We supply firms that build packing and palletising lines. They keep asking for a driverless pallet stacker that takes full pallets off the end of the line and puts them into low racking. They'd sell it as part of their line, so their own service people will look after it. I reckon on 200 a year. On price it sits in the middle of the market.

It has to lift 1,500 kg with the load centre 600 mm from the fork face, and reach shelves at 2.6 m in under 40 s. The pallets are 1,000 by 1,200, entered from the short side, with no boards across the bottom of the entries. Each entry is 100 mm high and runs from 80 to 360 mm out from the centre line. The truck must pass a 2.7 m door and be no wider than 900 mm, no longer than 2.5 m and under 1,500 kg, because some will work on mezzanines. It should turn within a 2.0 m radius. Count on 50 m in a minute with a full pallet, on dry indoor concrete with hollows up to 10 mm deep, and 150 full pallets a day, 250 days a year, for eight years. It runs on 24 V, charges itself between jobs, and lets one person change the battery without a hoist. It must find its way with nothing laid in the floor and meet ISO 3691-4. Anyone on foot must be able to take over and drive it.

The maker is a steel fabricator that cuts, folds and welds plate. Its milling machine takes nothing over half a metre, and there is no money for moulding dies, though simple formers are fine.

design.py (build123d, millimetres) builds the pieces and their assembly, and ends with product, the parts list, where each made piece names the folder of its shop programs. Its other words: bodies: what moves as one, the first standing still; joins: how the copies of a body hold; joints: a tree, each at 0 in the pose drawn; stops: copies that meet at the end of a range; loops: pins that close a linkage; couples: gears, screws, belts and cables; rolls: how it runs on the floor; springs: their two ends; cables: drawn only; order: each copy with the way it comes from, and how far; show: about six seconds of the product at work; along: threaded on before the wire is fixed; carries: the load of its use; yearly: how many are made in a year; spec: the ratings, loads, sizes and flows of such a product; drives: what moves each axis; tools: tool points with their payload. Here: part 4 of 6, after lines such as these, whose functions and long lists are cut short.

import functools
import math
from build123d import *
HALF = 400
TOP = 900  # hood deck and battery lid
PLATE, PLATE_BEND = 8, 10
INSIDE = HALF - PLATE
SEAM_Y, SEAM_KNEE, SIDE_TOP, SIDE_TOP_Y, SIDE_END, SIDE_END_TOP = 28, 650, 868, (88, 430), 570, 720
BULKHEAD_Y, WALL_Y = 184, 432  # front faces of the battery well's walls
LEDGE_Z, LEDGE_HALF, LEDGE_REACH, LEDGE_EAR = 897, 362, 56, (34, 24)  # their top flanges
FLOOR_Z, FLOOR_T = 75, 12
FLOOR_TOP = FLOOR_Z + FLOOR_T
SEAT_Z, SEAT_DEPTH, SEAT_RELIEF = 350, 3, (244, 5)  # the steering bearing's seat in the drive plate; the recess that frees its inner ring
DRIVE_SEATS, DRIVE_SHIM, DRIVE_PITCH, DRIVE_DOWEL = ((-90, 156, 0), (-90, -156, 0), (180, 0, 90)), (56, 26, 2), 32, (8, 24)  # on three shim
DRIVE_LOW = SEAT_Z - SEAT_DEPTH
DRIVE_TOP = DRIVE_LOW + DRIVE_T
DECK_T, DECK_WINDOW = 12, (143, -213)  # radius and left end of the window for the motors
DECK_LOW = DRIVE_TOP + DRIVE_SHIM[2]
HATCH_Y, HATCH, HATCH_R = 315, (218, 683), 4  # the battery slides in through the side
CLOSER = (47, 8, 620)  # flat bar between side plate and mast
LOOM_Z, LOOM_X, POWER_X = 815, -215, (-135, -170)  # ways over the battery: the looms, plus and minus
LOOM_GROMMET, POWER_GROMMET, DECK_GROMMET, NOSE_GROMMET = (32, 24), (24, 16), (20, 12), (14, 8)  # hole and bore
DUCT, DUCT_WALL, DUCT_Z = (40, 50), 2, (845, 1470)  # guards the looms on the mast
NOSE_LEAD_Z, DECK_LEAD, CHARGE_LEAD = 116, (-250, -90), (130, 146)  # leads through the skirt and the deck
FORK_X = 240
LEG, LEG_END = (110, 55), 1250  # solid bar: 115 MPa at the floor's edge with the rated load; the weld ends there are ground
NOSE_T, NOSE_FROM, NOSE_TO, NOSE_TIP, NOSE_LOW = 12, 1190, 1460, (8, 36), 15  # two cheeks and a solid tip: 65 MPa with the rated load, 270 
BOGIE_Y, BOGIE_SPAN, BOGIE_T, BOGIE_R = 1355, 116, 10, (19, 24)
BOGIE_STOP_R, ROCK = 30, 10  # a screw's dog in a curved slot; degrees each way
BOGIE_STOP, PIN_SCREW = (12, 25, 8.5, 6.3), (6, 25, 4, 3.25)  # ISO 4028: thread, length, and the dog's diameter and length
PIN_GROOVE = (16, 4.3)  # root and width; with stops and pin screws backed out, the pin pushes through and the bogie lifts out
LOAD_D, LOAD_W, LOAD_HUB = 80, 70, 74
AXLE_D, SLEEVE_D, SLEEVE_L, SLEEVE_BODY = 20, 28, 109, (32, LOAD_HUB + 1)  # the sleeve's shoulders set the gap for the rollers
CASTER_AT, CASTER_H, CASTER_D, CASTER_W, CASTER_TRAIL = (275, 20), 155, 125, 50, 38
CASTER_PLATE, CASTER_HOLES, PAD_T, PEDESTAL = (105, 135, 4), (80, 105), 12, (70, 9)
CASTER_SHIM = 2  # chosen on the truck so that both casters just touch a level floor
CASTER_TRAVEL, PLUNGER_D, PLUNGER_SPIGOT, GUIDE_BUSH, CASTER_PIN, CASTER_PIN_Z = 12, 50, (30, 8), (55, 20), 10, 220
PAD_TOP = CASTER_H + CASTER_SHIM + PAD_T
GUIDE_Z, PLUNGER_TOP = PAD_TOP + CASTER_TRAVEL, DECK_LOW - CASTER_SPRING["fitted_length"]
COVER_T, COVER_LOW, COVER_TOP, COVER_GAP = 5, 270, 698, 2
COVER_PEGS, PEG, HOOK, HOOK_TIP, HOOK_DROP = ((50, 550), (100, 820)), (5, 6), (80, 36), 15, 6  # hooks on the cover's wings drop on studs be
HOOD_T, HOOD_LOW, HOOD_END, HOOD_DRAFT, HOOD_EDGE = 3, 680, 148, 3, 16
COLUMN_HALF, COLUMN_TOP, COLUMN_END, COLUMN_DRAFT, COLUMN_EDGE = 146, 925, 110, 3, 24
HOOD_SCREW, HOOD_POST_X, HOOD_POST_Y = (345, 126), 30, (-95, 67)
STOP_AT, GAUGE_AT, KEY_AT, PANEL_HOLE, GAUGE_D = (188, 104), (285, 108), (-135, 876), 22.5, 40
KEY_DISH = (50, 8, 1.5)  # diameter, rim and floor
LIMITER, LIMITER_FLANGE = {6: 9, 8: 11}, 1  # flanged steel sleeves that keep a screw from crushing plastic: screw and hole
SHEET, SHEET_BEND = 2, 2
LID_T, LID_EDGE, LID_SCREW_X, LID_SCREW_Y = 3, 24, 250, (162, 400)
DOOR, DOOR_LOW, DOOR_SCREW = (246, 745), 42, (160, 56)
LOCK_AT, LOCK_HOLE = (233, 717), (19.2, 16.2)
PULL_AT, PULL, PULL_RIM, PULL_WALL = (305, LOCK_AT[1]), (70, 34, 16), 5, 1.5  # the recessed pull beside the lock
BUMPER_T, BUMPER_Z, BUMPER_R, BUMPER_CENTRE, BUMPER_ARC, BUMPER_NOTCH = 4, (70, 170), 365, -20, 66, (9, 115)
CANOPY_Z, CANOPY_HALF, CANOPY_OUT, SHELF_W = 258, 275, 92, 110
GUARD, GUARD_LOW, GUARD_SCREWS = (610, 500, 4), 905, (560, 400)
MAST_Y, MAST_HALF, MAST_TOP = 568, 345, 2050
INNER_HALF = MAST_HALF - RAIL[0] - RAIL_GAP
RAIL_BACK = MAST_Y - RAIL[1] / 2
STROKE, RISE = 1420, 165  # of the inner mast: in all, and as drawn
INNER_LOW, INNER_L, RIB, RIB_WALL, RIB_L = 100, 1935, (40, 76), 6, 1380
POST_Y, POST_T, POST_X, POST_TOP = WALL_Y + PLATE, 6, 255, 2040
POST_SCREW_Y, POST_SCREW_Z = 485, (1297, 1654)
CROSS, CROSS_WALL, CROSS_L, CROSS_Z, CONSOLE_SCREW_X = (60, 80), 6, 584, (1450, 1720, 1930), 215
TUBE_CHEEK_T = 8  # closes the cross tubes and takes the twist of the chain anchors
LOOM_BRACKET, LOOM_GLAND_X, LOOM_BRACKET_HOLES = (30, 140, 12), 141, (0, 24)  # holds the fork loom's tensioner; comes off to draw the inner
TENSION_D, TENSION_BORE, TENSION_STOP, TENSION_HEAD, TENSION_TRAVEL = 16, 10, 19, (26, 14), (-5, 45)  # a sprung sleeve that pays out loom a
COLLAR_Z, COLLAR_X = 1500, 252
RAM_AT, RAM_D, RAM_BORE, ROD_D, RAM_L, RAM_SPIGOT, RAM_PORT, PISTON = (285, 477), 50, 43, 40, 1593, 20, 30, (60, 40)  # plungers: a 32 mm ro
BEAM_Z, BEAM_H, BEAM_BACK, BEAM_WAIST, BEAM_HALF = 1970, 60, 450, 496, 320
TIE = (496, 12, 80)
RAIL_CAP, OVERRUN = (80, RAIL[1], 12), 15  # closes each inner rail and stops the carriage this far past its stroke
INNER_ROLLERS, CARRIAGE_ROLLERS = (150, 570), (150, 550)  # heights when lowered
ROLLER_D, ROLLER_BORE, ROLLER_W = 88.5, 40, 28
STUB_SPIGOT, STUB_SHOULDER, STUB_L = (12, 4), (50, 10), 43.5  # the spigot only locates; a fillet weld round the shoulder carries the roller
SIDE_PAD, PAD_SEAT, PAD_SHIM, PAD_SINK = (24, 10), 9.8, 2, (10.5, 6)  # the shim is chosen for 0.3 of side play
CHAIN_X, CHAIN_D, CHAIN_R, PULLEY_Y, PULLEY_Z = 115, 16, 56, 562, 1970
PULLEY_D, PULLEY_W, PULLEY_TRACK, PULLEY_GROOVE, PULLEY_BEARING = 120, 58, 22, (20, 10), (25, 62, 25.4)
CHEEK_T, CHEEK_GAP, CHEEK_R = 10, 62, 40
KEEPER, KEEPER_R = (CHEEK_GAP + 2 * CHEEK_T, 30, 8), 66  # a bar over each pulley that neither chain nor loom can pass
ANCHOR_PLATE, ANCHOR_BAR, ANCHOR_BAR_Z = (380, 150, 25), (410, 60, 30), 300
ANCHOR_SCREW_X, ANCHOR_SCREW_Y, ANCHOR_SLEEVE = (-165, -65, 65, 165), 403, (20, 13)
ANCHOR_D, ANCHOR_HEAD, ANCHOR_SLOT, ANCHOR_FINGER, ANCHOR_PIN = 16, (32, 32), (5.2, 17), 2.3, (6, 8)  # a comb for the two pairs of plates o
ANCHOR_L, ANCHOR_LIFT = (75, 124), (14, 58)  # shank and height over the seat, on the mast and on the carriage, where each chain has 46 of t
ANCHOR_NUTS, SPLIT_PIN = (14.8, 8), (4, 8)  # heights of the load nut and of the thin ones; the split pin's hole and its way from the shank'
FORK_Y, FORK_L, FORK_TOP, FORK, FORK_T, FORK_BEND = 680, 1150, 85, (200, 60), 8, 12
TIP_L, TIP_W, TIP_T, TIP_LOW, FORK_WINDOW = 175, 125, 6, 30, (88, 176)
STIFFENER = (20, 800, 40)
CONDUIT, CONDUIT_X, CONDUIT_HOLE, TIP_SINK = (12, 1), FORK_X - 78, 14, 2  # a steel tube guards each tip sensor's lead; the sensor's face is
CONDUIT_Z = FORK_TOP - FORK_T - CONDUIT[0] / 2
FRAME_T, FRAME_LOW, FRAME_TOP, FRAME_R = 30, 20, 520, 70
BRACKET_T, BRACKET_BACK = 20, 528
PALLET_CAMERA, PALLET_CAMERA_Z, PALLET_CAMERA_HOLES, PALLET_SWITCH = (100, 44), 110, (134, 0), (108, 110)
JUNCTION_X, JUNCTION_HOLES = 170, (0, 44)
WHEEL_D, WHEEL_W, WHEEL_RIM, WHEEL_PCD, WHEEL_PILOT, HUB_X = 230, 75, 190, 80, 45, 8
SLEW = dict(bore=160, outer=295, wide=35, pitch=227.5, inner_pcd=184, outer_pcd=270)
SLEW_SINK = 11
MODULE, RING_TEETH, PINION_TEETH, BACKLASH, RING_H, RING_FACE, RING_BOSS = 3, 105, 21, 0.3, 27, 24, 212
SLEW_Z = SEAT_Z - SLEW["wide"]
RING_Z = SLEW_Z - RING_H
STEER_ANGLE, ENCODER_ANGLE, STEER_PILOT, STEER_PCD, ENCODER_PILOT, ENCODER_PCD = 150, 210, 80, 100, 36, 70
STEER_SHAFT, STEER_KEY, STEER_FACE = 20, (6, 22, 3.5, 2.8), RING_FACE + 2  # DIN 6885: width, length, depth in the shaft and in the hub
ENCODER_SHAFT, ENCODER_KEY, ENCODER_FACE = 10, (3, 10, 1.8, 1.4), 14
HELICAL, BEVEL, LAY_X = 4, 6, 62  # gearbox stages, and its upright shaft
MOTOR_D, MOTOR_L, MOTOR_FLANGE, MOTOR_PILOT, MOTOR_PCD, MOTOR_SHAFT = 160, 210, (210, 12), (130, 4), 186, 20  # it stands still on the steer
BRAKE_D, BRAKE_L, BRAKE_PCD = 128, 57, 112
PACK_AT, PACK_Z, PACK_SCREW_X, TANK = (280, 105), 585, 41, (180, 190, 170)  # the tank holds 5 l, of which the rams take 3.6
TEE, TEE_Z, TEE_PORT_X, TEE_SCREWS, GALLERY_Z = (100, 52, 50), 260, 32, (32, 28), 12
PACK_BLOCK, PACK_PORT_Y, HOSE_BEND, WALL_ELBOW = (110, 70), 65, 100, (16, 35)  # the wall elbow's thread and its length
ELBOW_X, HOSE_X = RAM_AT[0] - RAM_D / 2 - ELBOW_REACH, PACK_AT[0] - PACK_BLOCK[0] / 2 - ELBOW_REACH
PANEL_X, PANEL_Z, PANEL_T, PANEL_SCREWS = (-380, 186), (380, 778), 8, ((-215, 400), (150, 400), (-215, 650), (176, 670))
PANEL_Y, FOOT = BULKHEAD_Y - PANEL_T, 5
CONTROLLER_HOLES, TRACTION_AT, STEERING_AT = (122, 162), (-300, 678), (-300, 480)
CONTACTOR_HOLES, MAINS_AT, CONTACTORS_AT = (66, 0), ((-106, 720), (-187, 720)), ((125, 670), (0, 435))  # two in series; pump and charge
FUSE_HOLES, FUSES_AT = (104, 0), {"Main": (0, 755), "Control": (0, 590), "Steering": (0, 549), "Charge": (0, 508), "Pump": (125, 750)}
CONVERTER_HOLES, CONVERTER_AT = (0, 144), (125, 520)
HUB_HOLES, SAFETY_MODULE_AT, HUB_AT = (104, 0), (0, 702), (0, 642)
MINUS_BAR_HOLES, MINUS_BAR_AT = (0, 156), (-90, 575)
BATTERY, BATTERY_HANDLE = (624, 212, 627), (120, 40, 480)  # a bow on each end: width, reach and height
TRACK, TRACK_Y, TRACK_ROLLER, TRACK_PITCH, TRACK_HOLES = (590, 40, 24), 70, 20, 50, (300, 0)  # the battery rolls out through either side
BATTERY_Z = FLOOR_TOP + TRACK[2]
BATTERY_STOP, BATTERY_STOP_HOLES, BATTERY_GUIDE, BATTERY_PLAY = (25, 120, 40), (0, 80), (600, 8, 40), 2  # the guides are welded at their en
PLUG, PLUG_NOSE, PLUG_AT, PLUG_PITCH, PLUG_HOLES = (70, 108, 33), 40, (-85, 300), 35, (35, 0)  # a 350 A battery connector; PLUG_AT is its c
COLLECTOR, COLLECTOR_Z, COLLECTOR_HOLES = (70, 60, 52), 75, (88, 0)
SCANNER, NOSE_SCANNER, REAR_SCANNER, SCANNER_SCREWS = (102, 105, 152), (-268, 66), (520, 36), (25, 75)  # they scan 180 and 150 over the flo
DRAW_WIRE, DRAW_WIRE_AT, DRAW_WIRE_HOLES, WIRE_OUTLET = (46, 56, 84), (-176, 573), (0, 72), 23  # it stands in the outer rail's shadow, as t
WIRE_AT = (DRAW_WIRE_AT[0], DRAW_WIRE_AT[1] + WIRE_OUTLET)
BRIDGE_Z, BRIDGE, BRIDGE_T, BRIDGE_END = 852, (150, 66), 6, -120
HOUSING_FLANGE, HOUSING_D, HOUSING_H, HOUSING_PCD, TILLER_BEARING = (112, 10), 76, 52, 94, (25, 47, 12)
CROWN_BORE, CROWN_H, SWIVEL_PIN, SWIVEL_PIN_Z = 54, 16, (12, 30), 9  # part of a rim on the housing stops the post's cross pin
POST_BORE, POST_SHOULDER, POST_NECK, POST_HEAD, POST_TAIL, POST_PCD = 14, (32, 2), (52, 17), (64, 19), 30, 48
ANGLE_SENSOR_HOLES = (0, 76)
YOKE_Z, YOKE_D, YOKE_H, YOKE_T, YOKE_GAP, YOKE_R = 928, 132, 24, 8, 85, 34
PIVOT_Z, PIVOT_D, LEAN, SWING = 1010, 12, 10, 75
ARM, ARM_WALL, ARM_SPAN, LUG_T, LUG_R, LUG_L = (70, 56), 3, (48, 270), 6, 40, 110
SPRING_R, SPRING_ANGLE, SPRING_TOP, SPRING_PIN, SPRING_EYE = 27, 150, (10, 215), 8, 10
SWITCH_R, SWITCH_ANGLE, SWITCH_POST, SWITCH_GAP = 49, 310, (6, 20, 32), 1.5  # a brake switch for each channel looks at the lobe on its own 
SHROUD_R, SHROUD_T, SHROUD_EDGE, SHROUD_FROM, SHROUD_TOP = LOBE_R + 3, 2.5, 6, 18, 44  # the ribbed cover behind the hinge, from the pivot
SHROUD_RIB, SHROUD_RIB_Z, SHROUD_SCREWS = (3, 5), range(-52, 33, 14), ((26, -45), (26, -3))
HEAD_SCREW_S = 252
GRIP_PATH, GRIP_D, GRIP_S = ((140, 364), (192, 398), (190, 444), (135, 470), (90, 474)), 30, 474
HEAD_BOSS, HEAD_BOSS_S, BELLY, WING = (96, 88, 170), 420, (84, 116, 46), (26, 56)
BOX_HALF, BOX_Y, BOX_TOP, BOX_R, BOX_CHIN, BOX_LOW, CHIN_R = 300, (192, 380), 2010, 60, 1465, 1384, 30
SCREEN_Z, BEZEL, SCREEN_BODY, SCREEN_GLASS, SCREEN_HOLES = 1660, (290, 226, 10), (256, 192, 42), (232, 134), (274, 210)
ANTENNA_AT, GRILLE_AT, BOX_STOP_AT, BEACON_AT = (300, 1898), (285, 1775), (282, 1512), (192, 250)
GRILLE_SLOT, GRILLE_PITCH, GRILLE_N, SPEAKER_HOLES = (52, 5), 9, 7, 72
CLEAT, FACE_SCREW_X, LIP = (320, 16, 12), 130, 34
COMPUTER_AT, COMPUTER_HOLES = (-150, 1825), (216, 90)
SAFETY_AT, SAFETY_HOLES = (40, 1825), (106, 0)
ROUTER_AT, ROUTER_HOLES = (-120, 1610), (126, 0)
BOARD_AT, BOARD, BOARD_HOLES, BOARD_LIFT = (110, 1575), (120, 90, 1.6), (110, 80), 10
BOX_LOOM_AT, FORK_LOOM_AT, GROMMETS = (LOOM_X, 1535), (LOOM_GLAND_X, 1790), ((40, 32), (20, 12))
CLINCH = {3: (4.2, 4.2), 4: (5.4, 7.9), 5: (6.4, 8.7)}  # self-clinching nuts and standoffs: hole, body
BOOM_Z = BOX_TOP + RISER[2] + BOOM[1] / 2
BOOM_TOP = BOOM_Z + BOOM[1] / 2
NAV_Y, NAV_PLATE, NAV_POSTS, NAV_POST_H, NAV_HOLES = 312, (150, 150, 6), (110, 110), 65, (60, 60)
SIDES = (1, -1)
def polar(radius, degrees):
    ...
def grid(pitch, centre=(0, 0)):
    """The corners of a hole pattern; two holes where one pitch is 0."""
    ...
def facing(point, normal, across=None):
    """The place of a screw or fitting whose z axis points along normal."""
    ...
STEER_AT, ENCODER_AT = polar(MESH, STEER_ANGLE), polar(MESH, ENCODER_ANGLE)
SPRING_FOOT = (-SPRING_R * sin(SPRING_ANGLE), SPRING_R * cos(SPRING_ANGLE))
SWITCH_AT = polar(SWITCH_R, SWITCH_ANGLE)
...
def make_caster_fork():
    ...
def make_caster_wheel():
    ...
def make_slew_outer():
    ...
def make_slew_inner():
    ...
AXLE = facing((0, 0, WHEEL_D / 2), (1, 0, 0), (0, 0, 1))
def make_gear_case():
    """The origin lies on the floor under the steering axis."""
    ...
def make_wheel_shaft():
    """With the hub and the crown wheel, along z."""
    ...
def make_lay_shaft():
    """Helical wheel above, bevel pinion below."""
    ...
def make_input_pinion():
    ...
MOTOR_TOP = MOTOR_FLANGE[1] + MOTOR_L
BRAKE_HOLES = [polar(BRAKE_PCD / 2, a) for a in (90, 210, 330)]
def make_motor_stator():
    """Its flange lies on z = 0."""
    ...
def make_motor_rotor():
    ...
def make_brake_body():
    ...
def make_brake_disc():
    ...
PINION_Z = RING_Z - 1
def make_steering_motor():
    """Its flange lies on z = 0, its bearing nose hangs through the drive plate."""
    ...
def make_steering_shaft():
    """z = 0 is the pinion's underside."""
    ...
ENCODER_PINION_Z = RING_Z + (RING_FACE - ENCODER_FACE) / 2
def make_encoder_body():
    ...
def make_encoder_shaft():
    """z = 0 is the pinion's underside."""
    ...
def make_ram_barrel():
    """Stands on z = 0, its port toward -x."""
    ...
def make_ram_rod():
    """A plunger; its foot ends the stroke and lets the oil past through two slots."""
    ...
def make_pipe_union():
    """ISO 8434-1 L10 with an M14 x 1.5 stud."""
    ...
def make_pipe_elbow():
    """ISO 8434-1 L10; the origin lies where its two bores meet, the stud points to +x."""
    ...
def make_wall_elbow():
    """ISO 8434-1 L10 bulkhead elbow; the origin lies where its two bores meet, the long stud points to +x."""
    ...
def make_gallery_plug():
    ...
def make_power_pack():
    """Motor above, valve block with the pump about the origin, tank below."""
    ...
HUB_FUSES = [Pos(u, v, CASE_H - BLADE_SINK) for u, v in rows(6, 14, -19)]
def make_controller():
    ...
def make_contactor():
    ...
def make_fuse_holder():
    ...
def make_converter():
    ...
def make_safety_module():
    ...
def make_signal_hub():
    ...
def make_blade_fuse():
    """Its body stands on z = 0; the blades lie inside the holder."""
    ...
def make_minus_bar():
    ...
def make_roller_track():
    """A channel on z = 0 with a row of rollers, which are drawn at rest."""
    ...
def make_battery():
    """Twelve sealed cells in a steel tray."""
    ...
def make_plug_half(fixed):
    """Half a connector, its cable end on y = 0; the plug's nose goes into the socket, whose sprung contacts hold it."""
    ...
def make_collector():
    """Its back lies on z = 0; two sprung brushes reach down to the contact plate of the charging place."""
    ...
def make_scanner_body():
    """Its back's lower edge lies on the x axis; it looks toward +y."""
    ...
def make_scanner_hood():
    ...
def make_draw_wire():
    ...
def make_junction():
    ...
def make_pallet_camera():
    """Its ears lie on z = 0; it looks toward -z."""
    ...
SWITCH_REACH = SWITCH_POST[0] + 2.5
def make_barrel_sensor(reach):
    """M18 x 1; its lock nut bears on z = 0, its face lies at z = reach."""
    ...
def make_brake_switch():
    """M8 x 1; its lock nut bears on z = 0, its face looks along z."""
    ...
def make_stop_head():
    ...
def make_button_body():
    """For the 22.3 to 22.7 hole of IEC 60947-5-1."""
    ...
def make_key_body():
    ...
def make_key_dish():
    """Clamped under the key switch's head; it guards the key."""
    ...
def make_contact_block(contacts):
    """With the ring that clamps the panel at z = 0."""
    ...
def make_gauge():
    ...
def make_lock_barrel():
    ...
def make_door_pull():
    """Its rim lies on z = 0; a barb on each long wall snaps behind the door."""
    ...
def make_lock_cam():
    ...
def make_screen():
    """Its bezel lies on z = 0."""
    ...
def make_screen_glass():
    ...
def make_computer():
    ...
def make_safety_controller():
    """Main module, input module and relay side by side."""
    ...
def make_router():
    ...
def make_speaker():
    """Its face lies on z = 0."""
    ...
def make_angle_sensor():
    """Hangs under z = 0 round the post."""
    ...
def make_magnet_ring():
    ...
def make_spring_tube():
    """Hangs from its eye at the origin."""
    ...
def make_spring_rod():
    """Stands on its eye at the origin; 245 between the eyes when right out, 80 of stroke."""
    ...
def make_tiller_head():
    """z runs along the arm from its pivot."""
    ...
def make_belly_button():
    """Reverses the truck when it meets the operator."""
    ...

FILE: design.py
def make_throttle_wing():
    """Turns on a grip beside the boss; x runs along the grip."""
    with BuildPart() as wing:
        with BuildSketch(Plane.YZ) as outline:
            Circle(WING[1] / 2)
            for s in SIDES:
                with Locations(Pos(s * 18, -28) * Rot(0, 0, -s * 58)):
                    Ellipse(40, 19)
        extrude(amount=WING[0] / 2, both=True)
        with Locations(facing((0, 0, 0), (1, 0, 0))):
            Hole(GRIP_D / 2 + 0.05)
    return wing.part


# Places, as the truck stands

UP, DOWN, AHEAD, ASTERN, RIGHT, LEFT = (0, 0, 1), (0, 0, -1), (0, 1, 0), (0, -1, 0), (1, 0, 0), (-1, 0, 0)  # ahead is toward the fork tips
OVER = Rot(180, 0, 0)
MAST, CARRIAGE = Pos(0, 0, RISE), Pos(0, 0, 2 * RISE)
TILLER = Pos(0, 0, PIVOT_Z) * Rot(LEAN, 0, 0)
DIAGONALS = (45, 135, 225, 315)


def both(x, y, z, turn=0):
    """A place on the right, and the same on the left, turned half round."""
    return [Pos(s * x, y, z) * Rot(0, 0, turn + 90 - 90 * s) for s in SIDES]


def outward(x, y, z):
    return [facing((s * x, y, z), (s, 0, 0), AHEAD) for s in SIDES]


def clips(pins, grip):
    return [pin * turn * Pos(0, 0, grip / 2) for pin in pins for turn in (Pos(), OVER)]


def upright(at, y):
    """On a wall at y, facing the tiller."""
    return facing((at[0], y, at[1]), ASTERN, RIGHT)


def meshed(centre, angle, z):
    """A pinion's place, turned so that its teeth fall between those of the ring gear."""
    return Pos(*centre, z) * Rot(0, 0, angle + 180 + (angle * RING_TEETH / 360 % 1 + 0.5) * 360 / PINION_TEETH)


BOGIES = outward(FORK_X, BOGIE_Y, LOAD_D / 2)
LOAD_ROLLERS = [bogie * Pos(s * BOGIE_SPAN / 2, 0, 0) for bogie in BOGIES for s in SIDES]
BOGIE_STOPS = [bogie * Pos(BOGIE_STOP_R, 0, 0) * turn * Pos(0, 0, NOSE_W / 2) for bogie in BOGIES for turn in (Pos(), OVER)]
NOSE_CHEEKS = [Pos(s * (FORK_X + t * (LEG[0] + NOSE_T) / 2), BOGIE_Y, 0) for s in SIDES for t in SIDES]
CASTERS = [Pos(s * CASTER_AT[0], CASTER_AT[1], CASTER_H) for s in SIDES]
STEER_PINION, ENCODER_PINION = meshed(STEER_AT, STEER_ANGLE, PINION_Z), meshed(ENCODER_AT, ENCODER_ANGLE, ENCODER_PINION_Z)
MOTOR, BRAKE = Pos(0, 0, DRIVE_TOP), Pos(0, 0, DRIVE_TOP + MOTOR_TOP)
STUBS = [MAST * p for z in INNER_ROLLERS for p in outward(INNER_HALF, MAST_Y, z)] + [CARRIAGE * p for z in CARRIAGE_ROLLERS for p in outward(ANCHOR_BAR[0] / 2 + BRACKET_T, MAST_Y, z)]
ROLLERS = [stub * Pos(0, 0, STUB_SHOULDER[1] + ROLLER_W / 2) for stub in STUBS]
PULLEYS = outward(CHAIN_X, PULLEY_Y, PULLEY_Z + RISE)
ANCHOR_Z = CROSS_Z[1] - CROSS[1] / 2
ANCHOR_SEATS = [(Pos(s * CHAIN_X, y, z), thick) for y, z, thick in ((PULLEY_Y - CHAIN_R, ANCHOR_Z, ANCHOR_PLATE[2]), (PULLEY_Y + CHAIN_R, ANCHOR_BAR_Z + ANCHOR_BAR[2] + 2 * RISE, ANCHOR_BAR[2])) for s in SIDES]
ANCHORS = [seat * Pos(0, 0, ANCHOR_LIFT[k // 2]) for k, (seat, _) in enumerate(ANCHOR_SEATS)]
ANCHOR_EYES = [p * Pos(0, 0, ANCHOR_HEAD[1] - ANCHOR_PIN[1]) for p in ANCHORS]
JUNCTION = CARRIAGE * Pos(JUNCTION_X, ANCHOR_BAR_Y, ANCHOR_BAR_Z + ANCHOR_BAR[2])
CAMERA = CARRIAGE * upright((0, PALLET_CAMERA_Z), FORK_Y - FRAME_T)
SCANNERS = [Pos(0, *NOSE_SCANNER) * Rot(0, 0, 180), Pos(0, *REAR_SCANNER)]
PADS = [stub * Pos(0, 0, STUB_L - PAD_SEAT + PAD_SHIM) for stub in STUBS]
CHAIN_PINS = [eye * facing((0, 0, 0), RIGHT) for eye in ANCHOR_EYES]
WALL_WAYS = [upright((x, LOOM_Z), y + PLATE / 2) for x, y in ((LOOM_X, BULKHEAD_Y), (HOSE_X, BULKHEAD_Y), (LOOM_X, WALL_Y))]
SOCKET = Pos(*PLUG_AT, LOOM_Z) * Rot(0, 0, -90)
LOOM_GLAND = Pos(LOOM_GLAND_X, PULLEY_Y - CHAIN_R, CROSS_Z[-1] - CROSS[1] / 2)
SWITCH_X = ARM[0] / 2 - SWITCH_GAP - SWITCH_REACH
BRAKE_SWITCHES = outward(SWITCH_X, SWITCH_AT[0], PIVOT_Z + SWITCH_AT[1])
ON_FLANGE = Pos(0, 0, LIMITER_FLANGE)

HOOD_SCREWS = both(HOOD_POST_X, HOOD_POST_Y[0], COLUMN_TOP) + both(*HOOD_SCREW, TOP) + both(HOOD_POST_X, HOOD_POST_Y[1], COLUMN_TOP)
GUARD_SEATS = [upright(at, POST_Y - GUARD[2]) for at in grid(GUARD_SCREWS, (0, GUARD_LOW + GUARD[1] / 2))]
LOCKS = [facing((s * (HALF + SHEET), *LOCK_AT), (s, 0, 0), ASTERN) for s in SIDES]
STOP_BUTTONS = [(Pos(*STOP_AT, TOP), HOOD_T)] + [(on_side(s, BOX_STOP_AT), SHEET) for s in SIDES]
TILLER_BEARINGS = [Pos(0, 0, z) for z in (BRIDGE_Z + TILLER_BEARING[2] / 2, POST_Z - TILLER_BEARING[2] / 2)]
PIVOT_PIN, STOP_PIN, SPRING_TOP_PIN = facing((0, 0, PIVOT_Z), RIGHT), facing((0, SPRING_FOOT[0], PIVOT_Z + SPRING_FOOT[1]), RIGHT), TILLER * facing((0, *SPRING_TOP), RIGHT)
SPRING_WAY = (SPRING_TOP_PIN.position - STOP_PIN.position).normalized()
SCREEN, BOOM_AXIS, BOOM_DECK = upright((0, SCREEN_Z), BOX_Y[0]), Pos(0, 0, BOOM_Z), Pos(0, 0, BOOM_TOP)
BOX_WALL = BOX_Y[1] - SHEET
BOARD_PLACE = upright(BOARD_AT, BOX_WALL - BOARD_LIFT)
NAV = Pos(0, NAV_Y, BOOM_TOP + NAV_POST_H)

if __name__ == "__main__":
    assembly = Compound(children=[
        Pos(0, 0, FLOOR_Z) * make_floor(),  # Floor-1
        Pos(0, BULKHEAD_Y, 0) * make_bulkhead(),  # Bulkhead-1
        Pos(0, WALL_Y, 0) * make_rear_wall(),  # Rear wall-1
        *[Pos(s * (HALF - PLATE / 2), 0, 0) * make_side_plate() for s in SIDES],  # Side plate
        *[p * make_closing_bar() for p in both(MAST_HALF + CLOSER[0] / 2, SIDE_END - CLOSER[1] / 2, FLOOR_TOP + CLOSER[2] / 2)],  # Closing bar
        Pos(0, 0, DECK_LOW) * make_deck(),  # Deck-1
        Pos() * make_skirt(),  # Skirt-1
        Pos(0, 0, CANOPY_Z) * make_canopy(),  # Canopy-1
        Pos(0, 0, NOSE_SCANNER[1]) * make_scanner_shelf(),  # Scanner shelf-1
        Pos(0, *REAR_SCANNER) * make_scanner_cradle(),  # Scanner cradle-1
        *[p * make_caster_post() for p in both(*CASTER_AT, GUIDE_Z)],  # Caster post
        *[p * make_weld_stud() for y, z in COVER_PEGS for p in [side * OVER for side in outward(INSIDE, y, z)]],  # Cover peg
        *[Pos(*at, FLOOR_TOP + BATTERY_GUIDE[2] / 2) * make_battery_guide() for at in grid((0, BATTERY[1] + 2 * BATTERY_PLAY + BATTERY_GUIDE[1]), (0, HATCH_Y))],  # Battery guide
        Pos(PLUG_SCREWS[0][0], PLUG_AT[1], LOOM_Z - PLUG[2] / 2) * make_plug_shelf(),  # Plug shelf-1
        Pos(0, 0, BRIDGE_Z) * make_tiller_bridge(),  # Tiller bridge-1
        *[Pos(s * FORK_X, (BULKHEAD_Y + PLATE + LEG_END) / 2, FLOOR_Z - LEG[1] / 2) * make_leg() for s in SIDES],  # Leg
        *[p * make_nose_cheek() for p in NOSE_CHEEKS],  # Nose cheek
        *[Pos(s * FORK_X, NOSE_TO, 0) * make_leg_nose() for s in SIDES],  # Leg nose
        *[p * make_outer_rail() for p in both(MAST_HALF, MAST_Y, FLOOR_TOP, 180)],  # Outer rail
        *[Pos(s * MAST_HALF, POST_Y, (FLOOR_TOP + POST_TOP) / 2) * Rot(0, 90 - 90 * s, 0) * make_mast_post() for s in SIDES],  # Mast post
        *[p * make_button_screw(6, 8) for z in POST_SCREW_Z for p in outward(MAST_HALF, POST_SCREW_Y, z)],  # Post screw
        *[Pos(s * RAM_AT[0], RAM_AT[1], COLLAR_Z) * Rot(0, 90 - 90 * s, 0) * make_ram_collar() for s in SIDES],  # Ram collar
        *[Pos(0, POST_Y - CROSS[0] / 2, z) * make_cross_tube() for z in CROSS_Z],  # Cross tube
        *[Pos(x, ANCHOR_SCREW_Y, ANCHOR_Z + CROSS_WALL) * make_anchor_sleeve() for x in ANCHOR_SCREW_X],  # Anchor sleeve
        *[p * make_tube_cheek() for p in both((CROSS_L + TUBE_CHEEK_T) / 2, POST_Y - CROSS[0] / 2, (CROSS_Z[0] + CROSS_Z[-1]) / 2)],  # Tube cheek
        Pos(LOOM_X, POST_Y + DUCT[1] / 2, DUCT_Z[0]) * make_loom_duct(),  # Loom duct-1
        LOOM_GLAND * make_loom_bracket(),  # Loom bracket-1
        *[LOOM_GLAND * Pos(x, y, -LOOM_BRACKET[2]) * OVER * make_cap_screw(6, 20) for x, y in LOOM_BRACKET_SCREWS],  # Loom bracket screw
        LOOM_GLAND * make_loom_sleeve(),  # Loom sleeve-1
        LOOM_GLAND * Pos(0, 0, TENSION_SEAT) * make_loom_spring(),  # Loom spring-1
        LOOM_GLAND * Pos(0, 0, TENSION_CLIP) * make_circlip(TENSION_D),  # Loom circlip-1
        LOOM_GLAND * Pos(0, 0, TENSION_END) * OVER * make_gland(),  # Loom gland-1
        *[p * make_grommet(*LOOM_GROMMET, PLATE) for p in WALL_WAYS],  # Wall grommet
        *[upright((x, LOOM_Z), BULKHEAD_Y + PLATE / 2) * make_grommet(*POWER_GROMMET, PLATE) for x in POWER_X],  # Power grommet
        Pos(*DECK_LEAD, DECK_LOW + DECK_T / 2) * OVER * make_grommet(*DECK_GROMMET, DECK_T),  # Deck grommet-1
        Pos(*CHARGE_LEAD, DECK_LOW + DECK_T / 2) * OVER * make_grommet(*GROMMETS[0], DECK_T),  # Charge grommet-1
        NOSE_LEAD * Pos(0, 0, -PLATE / 2) * OVER * make_grommet(*NOSE_GROMMET, PLATE),  # Nose grommet-1

        *[p * Pos(0, 0, s * (SLEEVE_BODY[1] + BOGIE_T) / 2) * make_bogie_plate() for p in BOGIES for s in SIDES],  # Bogie plate
        *[p * make_bogie_sleeve() for p in BOGIES],  # Bogie sleeve
        *[p * make_bogie_pin() for p in BOGIES],  # Bogie pin
        *[p * Pos(0, 0, (LOAD_D + PIN_GROOVE[0]) / 2 + PIN_SCREW[1]) * make_dog_screw(*PIN_SCREW) for p in NOSE_CHEEKS],  # Bogie pin screw
        *[p * make_dog_screw(*BOGIE_STOP) for p in BOGIE_STOPS],  # Bogie stop
        *[p * make_roller_axle() for p in LOAD_ROLLERS],  # Roller axle
        *[p * make_circlip(AXLE_D) for p in clips(LOAD_ROLLERS, AXLE_GRIP)],  # Axle circlip
        *[p * make_load_bearings() for p in LOAD_ROLLERS],  # Load roller bearings
        *[p * make_load_hub() for p in LOAD_ROLLERS],  # Load roller hub
        *[p * make_tyre(LOAD_D, LOAD_D - 20, LOAD_W) for p in LOAD_ROLLERS],  # Load roller tyre
        *[p * ring(GUIDE_BUSH[0] + 0.04, PLUNGER_D + 0.04, 0, GUIDE_BUSH[1]) for z in (GUIDE_Z, PLUNGER_TOP - GUIDE_BUSH[1]) for p in both(*CASTER_AT, z)],  # Caster bush
        *[p * make_caster_spring() for p in both(*CASTER_AT, PLUNGER_TOP)],  # Caster spring
        *[p * make_caster_plunger() for p in both(*CASTER_AT, PAD_TOP)],  # Caster plunger
        *[p * make_roll_pin(CASTER_PIN, PEDESTAL[0]) for p in [facing((s * CASTER_AT[0] - PEDESTAL[0] / 2, CASTER_AT[1], CASTER_PIN_Z), RIGHT, UP) for s in SIDES]],  # Caster pin
        *[p * Pos(0, 0, CASTER_SHIM) * make_caster_pad() for p in CASTERS],  # Caster pad
        *[p * make_caster_shim() for p in CASTERS],  # Caster shim
        *[p * make_caster_plate() for p in CASTERS],  # Caster plate
        *[p * make_caster_fork() for p in CASTERS],  # Caster fork
        *[p * make_caster_wheel() for p in CASTERS],  # Caster wheel
        *[p * Pos(x, y, -CASTER_PLATE[2]) * OVER * make_cap_screw(8, 16) for p in CASTERS for x, y in grid(CASTER_HOLES)],  # Caster screw

        Pos(0, 0, DRIVE_LOW) * make_drive_plate(),  # Drive plate-1
        *[Pos(0, 0, DRIVE_LOW) * p * make_dowel(*DRIVE_DOWEL) for p in DRIVE_SHIMS],  # Drive dowel
        *[Pos(0, 0, DRIVE_TOP) * p * make_drive_shim() for p in DRIVE_SHIMS],  # Drive shim
        *[Pos(0, 0, DRIVE_LOW) * p * OVER * make_cap_screw(10, 30) for p in DRIVE_SCREWS],  # Drive plate screw
        Pos(0, 0, SLEW_Z) * make_slew_outer(),  # Steering bearing outer-1
        Pos(0, 0, SLEW_Z) * make_slew_inner(),  # Steering bearing inner-1
        *[Pos(*polar(SLEW["outer_pcd"] / 2, 15 + 30 * k), SLEW_Z + SLEW_SINK) * OVER * make_cap_screw(10, 35) for k in range(12)],  # Bearing screw
        Pos(0, 0, RING_Z) * make_ring_gear(),  # Ring gear-1
        *[Pos(*at, SEAT_Z - SLEW_SINK) * make_cap_screw(10, 65) for at in SLEW_HOLES],  # Ring screw
        Pos() * make_gear_case(),  # Gearbox case-1
        AXLE * make_wheel_shaft(),  # Wheel shaft-1
        Pos(LAY_X, 0, 0) * make_lay_shaft(),  # Lay shaft-1
        Pos() * make_input_pinion(),  # Input pinion-1
        AXLE * make_wheel_centre(),  # Drive wheel centre-1
        AXLE * make_tyre(WHEEL_D, WHEEL_RIM, WHEEL_W),  # Drive wheel tyre-1
        *[AXLE * Pos(*polar(WHEEL_PCD / 2, 72 * k), HUB_X - 14) * OVER * make_cap_screw(10, 30) for k in range(5)],  # Wheel screw
        MOTOR * make_motor_stator(),  # Traction stator-1
        MOTOR * make_motor_rotor(),  # Traction rotor-1
        *[MOTOR * Pos(*at, MOTOR_FLANGE[1]) * make_cap_screw(8, 20) for at in MOTOR_HOLES],  # Motor screw
        BRAKE * make_brake_body(),  # Brake body-1
        BRAKE * make_brake_disc(),  # Brake disc-1
        *[BRAKE * Pos(*at, BRAKE_L) * make_cap_screw(6, 70) for at in BRAKE_HOLES],  # Brake screw
        Pos(*STEER_AT, DRIVE_TOP) * make_steering_motor(),  # Steering motor-1
        STEER_PINION * make_steering_shaft(),  # Steering shaft-1
        STEER_PINION * make_key(STEER_SHAFT, STEER_KEY, STEER_FACE),  # Pinion key-1
        STEER_PINION * make_steering_pinion(),  # Steering pinion-1
        STEER_PINION * OVER * ring(30, 6.4, 0, 1.5),  # Pinion washer-1
        STEER_PINION * OVER * Pos(0, 0, 1.5) * make_cap_screw(6, 16),  # Pinion screw-1
        *[p * Pos(0, 0, 10) * make_cap_screw(6, 20) for p in STEER_SCREWS],  # Steering motor screw
        Pos(*ENCODER_AT, DRIVE_TOP) * Rot(0, 0, ENCODER_ANGLE) * make_encoder_body(),  # Steering encoder-1
        ENCODER_PINION * make_encoder_shaft(),  # Encoder shaft-1
        ENCODER_PINION * make_key(ENCODER_SHAFT, ENCODER_KEY, ENCODER_FACE),  # Encoder key-1
        ENCODER_PINION * make_encoder_pinion(),  # Encoder pinion-1
        ENCODER_PINION * OVER * ring(16, 4.3, 0, 1.5),  # Encoder washer-1
        ENCODER_PINION * OVER * Pos(0, 0, 1.5) * make_cap_screw(4, 10),  # Encoder end screw-1
        *[p * Pos(0, 0, 6) * make_cap_screw(6, 16) for p in ENCODER_SCREWS],  # Encoder screw

        *[p * make_ram_barrel() for p in both(*RAM_AT, FLOOR_TOP)],  # Ram barrel
        *[MAST * p * make_ram_rod() for p in both(*RAM_AT, FLOOR_TOP + PISTON[0])],  # Ram rod
        *[MAST * p * make_lock_nut(20, 30, 18, 6) for p in both(*RAM_AT, BEAM_Z + BEAM_H)],  # Rod nut
        *[p * make_pipe_elbow() for p in both(ELBOW_X, RAM_AT[1], FLOOR_TOP + RAM_PORT) + [Pos(HOSE_X, PACK_PORT_Y, PACK_Z)]],  # Pipe elbow
        Pos(0, POST_Y, TEE_Z) * make_tee_block(),  # Tee block-1
        facing((TEE[0] / 2, RAM_AT[1], TEE_Z + GALLERY_Z), RIGHT) * make_gallery_plug(),  # Gallery plug-1
        *[Pos(x, RAM_AT[1], TEE_Z + TEE[2]) * Rot(0, 0, 30) * make_pipe_union() for x in (TEE_PORT_X, -TEE_PORT_X, 0)],  # Pipe union
        *[upright((s * TEE_SCREWS[0] / 2, TEE_Z + TEE_SCREWS[1]), WALL_Y) * make_cap_screw(8, 20) for s in SIDES],  # Tee screw
        *[p * make_ram_pipe() for p in both(0, RAM_AT[1], 0)],  # Ram pipe
        Pos(0, RAM_AT[1], 0) * make_feed_pipe(),  # Feed pipe-1
        facing((HOSE_X, RAM_AT[1], LOOM_Z), DOWN, ASTERN) * make_wall_elbow(),  # Wall elbow-1
        upright((HOSE_X, LOOM_Z), WALL_Y) * make_nut(WALL_ELBOW[0], 22, 6),  # Wall elbow nut-1
        Pos(*PACK_AT, PACK_Z) * make_power_pack(),  # Power pack-1
        *[facing((PACK_AT[0] + s * PACK_SCREW_X, BULKHEAD_Y + PLATE, PACK_Z), AHEAD) * make_cap_screw(10, 25) for s in SIDES],  # Pack screw

        *[MAST * p * make_inner_rail() for p in both(INNER_HALF, MAST_Y, INNER_LOW, 180)],  # Inner rail
        *[MAST * p * make_rail_rib() for p in both(INNER_HALF, MAST_Y, INNER_LOW + INNER_L - RIB_L)],  # Rail rib
        MAST * Pos(0, RAM_AT[1], BEAM_Z) * make_head_beam(),  # Head beam-1
        MAST * Pos(0, RAIL_BACK - TIE[1] / 2, INNER_LOW + TIE[2] / 2) * make_mast_tie(),  # Mast tie-1
        *[MAST * p * make_rail_cap() for p in both(INNER_HALF - RAIL_CAP[0] / 2, MAST_Y, INNER_LOW + INNER_L + RAIL_CAP[2] / 2)],  # Rail cap
        *[Pos(s * CHAIN_X + t * (CHEEK_GAP + CHEEK_T) / 2, PULLEY_Y, PULLEY_Z + RISE) * make_pulley_cheek() for s in SIDES for t in SIDES],  # Pulley cheek
        *[MAST * p * make_chain_keeper() for p in both(CHAIN_X, PULLEY_Y + 5 - KEEPER[1] / 2, PULLEY_Z + KEEPER_R + KEEPER[2] / 2)],  # Chain keeper
        *[p * make_pulley() for p in PULLEYS],  # Chain pulley
        *[p * make_inner_ring(PULLEY_BEARING[0], PULLEY_BEARING[0] + 10, PULLEY_BEARING[2]) for p in PULLEYS],  # Pulley bearing inner
        *[p * make_outer_ring(PULLEY_BEARING[0] + 10, *PULLEY_BEARING[1:]) for p in PULLEYS],  # Pulley bearing outer
        *[p * Pos(0, 0, PULLEY_BEARING[2] / 2) * make_bore_clip() for p in PULLEYS],  # Pulley bore clip
        *[p * Pos(0, 0, s * (PULLEY_BEARING[2] + PULLEY_SPACER_L) / 2) * make_pulley_spacer() for p in PULLEYS for s in SIDES],  # Pulley spacer
        *[p * make_pulley_pin() for p in PULLEYS],  # Pulley pin
        *[p * make_circlip(PULLEY_BEARING[0]) for p in clips(PULLEYS, PULLEY_GRIP)],  # Pulley circlip
        *[p * make_roller_stub() for p in STUBS],  # Roller stub
        *[p * make_inner_ring(ROLLER_BORE, ROLLER_BORE + 14, ROLLER_W) for p in ROLLERS],  # Mast roller inner
        *[p * make_outer_ring(ROLLER_BORE + 14, ROLLER_D, ROLLER_W, 2) for p in ROLLERS],  # Mast roller
        *[p * Pos(0, 0, ROLLER_W / 2) * make_circlip(ROLLER_BORE) for p in ROLLERS],  # Roller circlip
        *[p * ring(20, 5.3, -PAD_SHIM, 0) for p in PADS],  # Pad shim
        *[p * make_side_pad() for p in PADS],  # Side pad
        *[p * Pos(0, 0, SIDE_PAD[1] - PAD_SINK[1]) * make_button_screw(5, 16) for p in PADS],  # Pad screw
        Pos(0, PULLEY_Y - CHAIN_R, ANCHOR_Z) * make_anchor_plate(),  # Anchor plate-1
        *[Pos(x, ANCHOR_SCREW_Y, ANCHOR_Z + CROSS[1]) * make_cap_screw(12, 100) for x in ANCHOR_SCREW_X],  # Anchor plate screw
        *[p * make_fixed_anchor() for p in ANCHORS[:2]],  # Fixed anchor
        *[p * make_chain_anchor() for p in ANCHORS[2:]],  # Chain anchor
        *[seat * make_nut(ANCHOR_D, 24, ANCHOR_NUTS[1]) for seat, _ in ANCHOR_SEATS],  # Anchor lock nut
        *[seat * Pos(0, 0, -thick) * OVER * make_nut(ANCHOR_D, 24, ANCHOR_NUTS[0]) for seat, thick in ANCHOR_SEATS],  # Anchor nut
        *[seat * Pos(0, 0, -thick - ANCHOR_NUTS[0]) * OVER * make_nut(ANCHOR_D, 24, ANCHOR_NUTS[1]) for seat, thick in ANCHOR_SEATS],  # Anchor jam nut
        *[p * facing((ANCHOR_D / 2, 0, SPLIT_PIN[1] - ANCHOR_L[k // 2]), RIGHT, AHEAD) * make_split_pin_opened_pin() for k, p in enumerate(ANCHORS)],  # Anchor split pin
        *[p * clipped_pin(ANCHOR_PIN[0], CHAIN_GRIP) for p in CHAIN_PINS],  # Chain pin
        *[p * make_circlip(ANCHOR_PIN[0]) for p in clips(CHAIN_PINS, CHAIN_GRIP)],  # Chain circlip

        CARRIAGE * Pos(0, FORK_Y, 0) * make_fork_frame(),  # Fork frame-1
        *[CARRIAGE * Pos(s * (ANCHOR_BAR[0] + BRACKET_T) / 2, MAST_Y, 0) * make_roller_bracket() for s in SIDES],  # Roller bracket
        CARRIAGE * Pos(0, ANCHOR_BAR_Y, ANCHOR_BAR_Z) * make_anchor_bar(),  # Anchor bar-1
        *[CARRIAGE * Pos(s * FORK_X, FORK_Y, FORK_TOP) * make_fork() for s in SIDES],  # Fork
        *[CARRIAGE * Pos(s * FORK_X + t * (FORK[0] / 2 - FORK_T - STIFFENER[0] / 2), FORK_Y + STIFFENER[1] / 2, FORK_TOP - FORK[1] + STIFFENER[2] / 2) * make_fork_stiffener() for s in SIDES for t in SIDES],  # Fork stiffener
        *[CARRIAGE * Pos(s * FORK_X, FORK_Y + FORK_L, 0) * make_fork_nose() for s in SIDES],  # Fork nose
        *[CARRIAGE * facing((s * CONDUIT_X, FORK_Y, CONDUIT_Z), AHEAD) * make_fork_conduit() for s in SIDES],  # Fork conduit
        *[CARRIAGE * facing((s * FORK_X, FORK_Y + FORK_L - TIP_T, TIP_SENSOR_Z), AHEAD) * make_barrel_sensor(TIP_T - TIP_SINK) for s in SIDES],  # Tip sensor
        CARRIAGE * facing((PALLET_SWITCH[0], FORK_Y - FRAME_T, PALLET_SWITCH[1]), AHEAD) * make_barrel_sensor(FRAME_T - 1),  # Pallet switch-1
        CAMERA * make_pallet_camera(),  # Pallet camera-1
        *[CAMERA * Pos(x, y, 4) * make_cap_screw(6, 16) for x, y in grid(PALLET_CAMERA_HOLES)],  # Pallet camera screw

        JUNCTION * make_junction(),  # Junction box-1
        *[JUNCTION * Pos(x, y, FOOT) * make_cap_screw(5, 16) for x, y in grid(JUNCTION_HOLES)],  # Junction screw
        CARRIAGE * Pos(*WIRE_AT, ANCHOR_BAR_Z) * OVER * make_eye_bolt(),  # Wire eye-1
        Pos(*DRAW_WIRE_AT, FLOOR_TOP) * make_draw_wire(),  # Height encoder-1
        *[Pos(x, y, FLOOR_TOP + FOOT) * make_cap_screw(5, 16) for x, y in grid(DRAW_WIRE_HOLES, DRAW_WIRE_AT)],  # Height encoder screw

        Pos(0, BULKHEAD_Y, 0) * make_controller_panel(),  # Controller panel-1
        *[upright(at, PANEL_Y) * make_cap_screw(8, 16) for at in PANEL_SCREWS],  # Panel screw
        upright(TRACTION_AT, PANEL_Y) * make_controller(),  # Traction controller-1
        upright(STEERING_AT, PANEL_Y) * make_controller(),  # Steering controller-1
        *[upright(at, PANEL_Y) * make_contactor() for at in MAINS_AT],  # Main contactor
        *[upright(at, PANEL_Y) * make_contactor() for at in CONTACTORS_AT],  # Contactor
        upright(FUSES_AT["Main"], PANEL_Y) * make_fuse_holder(),  # Main fuse-1
        upright(FUSES_AT["Steering"], PANEL_Y) * make_fuse_holder(),  # Steering fuse-1
        upright(FUSES_AT["Control"], PANEL_Y) * make_fuse_holder(),  # Control fuse-1
        upright(FUSES_AT["Charge"], PANEL_Y) * make_fuse_holder(),  # Charge fuse-1
        upright(FUSES_AT["Pump"], PANEL_Y) * make_fuse_holder(),  # Pump fuse-1
        upright(CONVERTER_AT, PANEL_Y) * make_converter(),  # Converter-1
        upright(SAFETY_MODULE_AT, PANEL_Y) * make_safety_module(),  # Safety module-1
        upright(HUB_AT, PANEL_Y) * make_signal_hub(),  # Signal hub-1
        *[upright(HUB_AT, PANEL_Y) * p * make_blade_fuse() for p in HUB_FUSES[:2]],  # Branch fuse
        *[upright(HUB_AT, PANEL_Y) * p * make_blade_fuse() for p in HUB_FUSES[2:]],  # Logic fuse
        upright(MINUS_BAR_AT, PANEL_Y) * make_minus_bar(),  # Minus bar-1
        *[upright(at, PANEL_Y - FOOT) * make_cap_screw(5, 12) for at in PANEL_HOLES],  # Panel unit screw
        *[Pos(*at, FLOOR_TOP) * make_roller_track() for at in TRACKS],  # Roller track
        *[Pos(*at, FLOOR_TOP + 3) * make_cap_screw(6, 12) for track in TRACKS for at in grid(TRACK_HOLES, track)],  # Track screw
        Pos(0, HATCH_Y, BATTERY_Z) * make_battery(),  # Battery-1
        SOCKET * make_plug_half(True),  # Battery socket-1
        SOCKET * Pos(0, 2 * PLUG[1] - PLUG_NOSE, 0) * OVER * make_plug_half(False),  # Battery plug-1
        *[Pos(*at, LOOM_Z + PLUG[2] / 2) * make_cap_screw(6, 40) for at in PLUG_SCREWS],  # Socket screw
        upright((CHARGE_LEAD[0], COLLECTOR_Z), BULKHEAD_Y) * make_collector(),  # Charge collector-1
        *[upright(at, BULKHEAD_Y - FOOT) * make_cap_screw(5, 12) for at in COLLECTOR_SCREWS],  # Collector screw
        *[Pos(*at, FLOOR_TOP) * make_battery_stop() for at in BATTERY_STOPS],  # Battery stop
        *[Pos(*at, FLOOR_TOP + BATTERY_STOP[2]) * make_cap_screw(8, 50) for stop in BATTERY_STOPS for at in grid(BATTERY_STOP_HOLES, stop)],  # Battery stop screw
        *[p * make_scanner_body() for p in SCANNERS],  # Safety scanner
        *[p * make_scanner_hood() for p in SCANNERS],  # Scanner window
        *[SCANNERS[0] * Pos(0, y, -POST_T) * OVER * make_cap_screw(6, 16) for y in SCANNER_SCREWS],  # Nose scanner screw
        *[SCANNERS[1] * Pos(0, y, -POST_T) * OVER * make_cap_screw(6, 16) for y in SCANNER_SCREWS],  # Rear scanner screw

        Pos() * make_bumper(),  # Bumper-1
        *[Pos(0, 0, BUMPER_Z[1] - BUMPER_T / 2) * Rot(0, 90 - 90 * s, 0) * make_bumper_top() for s in SIDES],  # Bumper top
        *[p * make_button_screw(8, 12) for p in BUMPER_SCREWS],  # Bumper screw
        STAY_SCREW * make_button_screw(8, 10),  # Stay screw-1
        Pos() * make_cover(),  # Cover-1
        *[Pos(s * (INSIDE - COVER_T / 2), y, z) * make_cover_hook() for y, z in COVER_PEGS for s in SIDES],  # Cover hook
        *[p * make_limiter(8, COVER_T) for p in COVER_SCREWS],  # Cover sleeve
        *[p * ON_FLANGE * make_button_screw(8, 16) for p in COVER_SCREWS],  # Cover screw
        Pos() * make_hood(),  # Hood-1
        Pos() * make_hood_insert(),  # Hood insert-1
        *[p * make_standoff(6, 10, COLUMN_TOP - HOOD_T - BRIDGE_Z, 10) for y in HOOD_POST_Y for p in both(HOOD_POST_X, y, BRIDGE_Z)],  # Hood post
        *[p * make_limiter(6, HOOD_T) for p in HOOD_SCREWS],  # Hood sleeve
        *[p * ON_FLANGE * make_button_screw(6, 12) for p in HOOD_SCREWS],  # Hood screw
        *[p * make_button_body() for p, _ in STOP_BUTTONS],  # Stop button
        *[p * make_stop_head() for p, _ in STOP_BUTTONS],  # Stop button head
        on_column() * make_key_dish(),  # Key dish-1
        on_column(-KEY_DISH[2]) * make_key_body(),  # Key switch-1
        *[p * Pos(0, 0, -wall) * make_contact_block(2) for p, wall in STOP_BUTTONS],  # Contact block
        on_column(HOOD_T) * make_contact_block(3),  # Key contact block-1
        Pos(*GAUGE_AT, TOP) * make_gauge(),  # Battery gauge-1
        Pos(*GAUGE_AT, TOP - HOOD_T) * OVER * make_nut(GAUGE_D - 1, 46, 5),  # Gauge nut-1
        Pos() * make_lid(),  # Lid-1
        *[p * make_cap_screw(6, 8) for y in LID_SCREW_Y for p in both(LID_SCREW_X, y, LEDGE_Z)],  # Lid screw
        *[Pos(s * (HALF + SHEET / 2), 0, 0) * make_door() for s in SIDES],  # Door
        *[p * make_button_screw(6, 10) for y, z in grid((DOOR_SCREW[0], 0), (HATCH_Y, DOOR_SCREW[1])) for p in outward(HALF + SHEET, y, z)],  # Door screw
        *[p * make_door_pull() for p in outward(HALF + SHEET, *PULL_AT)],  # Door pull
        *[p * make_lock_barrel() for p in LOCKS],  # Lock barrel
        *[p * Pos(0, 0, -SHEET) * OVER * make_nut(19, 22, 3) for p in LOCKS],  # Lock nut
        *[p * Pos(0, 0, -SHEET - PLATE) * make_lock_cam() for p in LOCKS],  # Lock cam
        upright((0, GUARD_LOW + GUARD[1] / 2), POST_Y) * make_mast_guard(),  # Mast guard-1
        *[p * make_limiter(6, GUARD[2]) for p in GUARD_SEATS],  # Guard sleeve
        *[p * ON_FLANGE * make_button_screw(6, 12) for p in GUARD_SEATS],  # Guard screw

        Pos(0, 0, BRIDGE_Z) * make_tiller_housing(),  # Tiller housing-1
        *[Pos(*polar(HOUSING_PCD / 2, a), BRIDGE_Z + HOUSING_FLANGE[1]) * make_cap_screw(6, 16) for a in DIAGONALS],  # Housing screw
        *[p * make_inner_ring(TILLER_BEARING[0], 32, TILLER_BEARING[2]) for p in TILLER_BEARINGS],  # Tiller bearing inner
        *[p * make_outer_ring(32, *TILLER_BEARING[1:]) for p in TILLER_BEARINGS],  # Tiller bearing outer
        Pos(0, 0, POST_Z) * make_tiller_post(),  # Tiller post-1
        facing((0, SWIVEL_PIN[1] - HOUSING_D / 2, POST_Z + SWIVEL_PIN_Z), ASTERN, RIGHT) * make_roll_pin(*SWIVEL_PIN),  # Swivel pin-1
        Pos(0, 0, BRIDGE_Z) * OVER * make_circlip(TILLER_BEARING[0]),  # Post circlip-1
        Pos(0, 0, BRIDGE_Z - BRIDGE_T) * make_magnet_ring(),  # Magnet ring-1
        Pos(0, 0, BRIDGE_Z - BRIDGE_T) * make_angle_sensor(),  # Tiller sensor-1
        *[Pos(x, y, BRIDGE_Z - BRIDGE_T - 3) * OVER * make_cap_screw(4, 8) for x, y in grid(ANGLE_SENSOR_HOLES)],  # Tiller sensor screw
        Pos(0, 0, YOKE_Z) * make_yoke_base(),  # Yoke base-1
        *[Pos(s * (YOKE_GAP + YOKE_T) / 2, 0, PIVOT_Z) * make_yoke_cheek() for s in SIDES],  # Yoke cheek
        *[Pos(*polar(POST_PCD / 2, a), YOKE_Z + YOKE_H) * make_cap_screw(8, 20) for a in DIAGONALS],  # Yoke screw
        *[p * make_switch_post() for p in both(SWITCH_X + SWITCH_POST[0] / 2, SWITCH_AT[0], YOKE_Z + YOKE_H)],  # Switch post
        *[p * make_brake_switch() for p in BRAKE_SWITCHES],  # Brake switch
        Pos(0, 0, PIVOT_Z) * make_hinge_cover(),  # Hinge cover-1
        *[p * make_button_screw(4, 8) for y, z in SHROUD_SCREWS for p in outward(YOKE_GAP / 2 + YOKE_T + SHROUD_T, y, PIVOT_Z + z)],  # Hinge cover screw
        TILLER * make_tiller_arm(),  # Tiller arm-1
        *[TILLER * Pos(s * (ARM[0] + LUG_T) / 2, 0, 0) * make_arm_lug() for s in SIDES],  # Arm lug
        *[TILLER * p * make_bush() for p in outward(ARM[0] / 2 + LUG_T, 0, 0)],  # Pivot bush
        PIVOT_PIN * make_pivot_pin(),  # Pivot pin-1
        *[p * make_circlip(PIVOT_D) for p in clips([PIVOT_PIN], YOKE_GRIP)],  # Pivot circlip
        STOP_PIN * make_stop_pin(),  # Stop pin-1
        SPRING_TOP_PIN * make_spring_pin(),  # Spring pin-1
        *[p * make_circlip(SPRING_PIN) for p in clips([STOP_PIN], YOKE_GRIP) + clips([SPRING_TOP_PIN], ARM_GRIP)],  # Spring circlip
        *[p * Pos(0, 0, s * (SPRING_EYE + SPACER_L + 0.3) / 2) * make_spring_spacer() for p in (STOP_PIN, SPRING_TOP_PIN) for s in SIDES],  # Spring spacer
        facing(SPRING_TOP_PIN.position, SPRING_WAY, RIGHT) * make_spring_tube(),  # Gas spring tube-1
        facing(STOP_PIN.position, SPRING_WAY, RIGHT) * make_spring_rod(),  # Gas spring rod-1
        TILLER * make_tiller_head(),  # Tiller head-1
        TILLER * make_belly_button(),  # Belly button-1
        *[TILLER * Pos(s * (HEAD_BOSS[0] + WING[0]) / 2, 0, GRIP_S) * make_throttle_wing() for s in SIDES],  # Throttle wing
        *[TILLER * p * make_button_screw(6, 16) for p in outward(ARM[0] / 2, 0, HEAD_SCREW_S)],  # Head screw

        Pos() * make_box_back(),  # Box back-1
        Pos() * make_box_wrap(),  # Box wrap-1
        Pos() * make_box_face(),  # Box face-1
        Pos(0, BOX_Y[0] + SHEET + CLEAT[1] / 2, BOX_TOP - SHEET) * make_face_cleat(),  # Face cleat-1
        *[p * make_button_screw(5, 12) for p in FACE_SCREWS],  # Face screw
        *[p * make_button_screw(5, 8) for p in CHIN_SCREWS],  # Chin screw
        *[p * Pos(0, 0, -2 * SHEET) * OVER * make_clinch_nut(5) for p in CHIN_SCREWS],  # Chin nut
        *[upright(at, BOX_WALL) * make_cap_screw(6, 10) for at in CONSOLE_HOLES],  # Box screw
        upright(BOX_LOOM_AT, BOX_WALL + SHEET / 2) * make_grommet(*GROMMETS[0]),  # Loom grommet-1
        upright(FORK_LOOM_AT, BOX_WALL + SHEET / 2) * make_grommet(*GROMMETS[1]),  # Fork loom grommet-1
        upright(COMPUTER_AT, BOX_WALL) * make_computer(),  # Computer-1
        upright(SAFETY_AT, BOX_WALL) * make_safety_controller(),  # Safety controller-1
        upright(ROUTER_AT, BOX_WALL) * make_router(),  # Wireless client-1
        *[upright(at, BOX_Y[1]) * OVER * make_clinch_nut(4) for at in BOX_UNIT_HOLES],  # Box nut
        *[upright(at, BOX_WALL - 3) * make_cap_screw(4, 8) for at in BOX_UNIT_HOLES],  # Box unit screw
        *[upright(at, BOX_Y[1]) * ring(CLINCH[3][0], 3, 0, SHEET + BOARD_LIFT) for at in grid(BOARD_HOLES, BOARD_AT)],  # Board standoff
        BOARD_PLACE * make_io_board(),  # IO board-1
        *[BOARD_PLACE * Pos(x, y, BOARD[2]) * make_cap_screw(3, 6) for x, y in grid(BOARD_HOLES)],  # Board screw
        SCREEN * make_screen(),  # Touchscreen-1
        SCREEN * make_screen_glass(),  # Screen glass-1
        *[SCREEN * Pos(x, y, -SHEET) * OVER * make_cap_screw(4, 8) for x, y in grid(SCREEN_HOLES)],  # Screen screw
        on_side(1, GRILLE_AT, SHEET) * make_speaker(),  # Speaker-1
        *[on_side(1, at) * make_button_screw(4, 10) for at in grid((SPEAKER_HOLES, SPEAKER_HOLES), GRILLE_AT)],  # Speaker screw
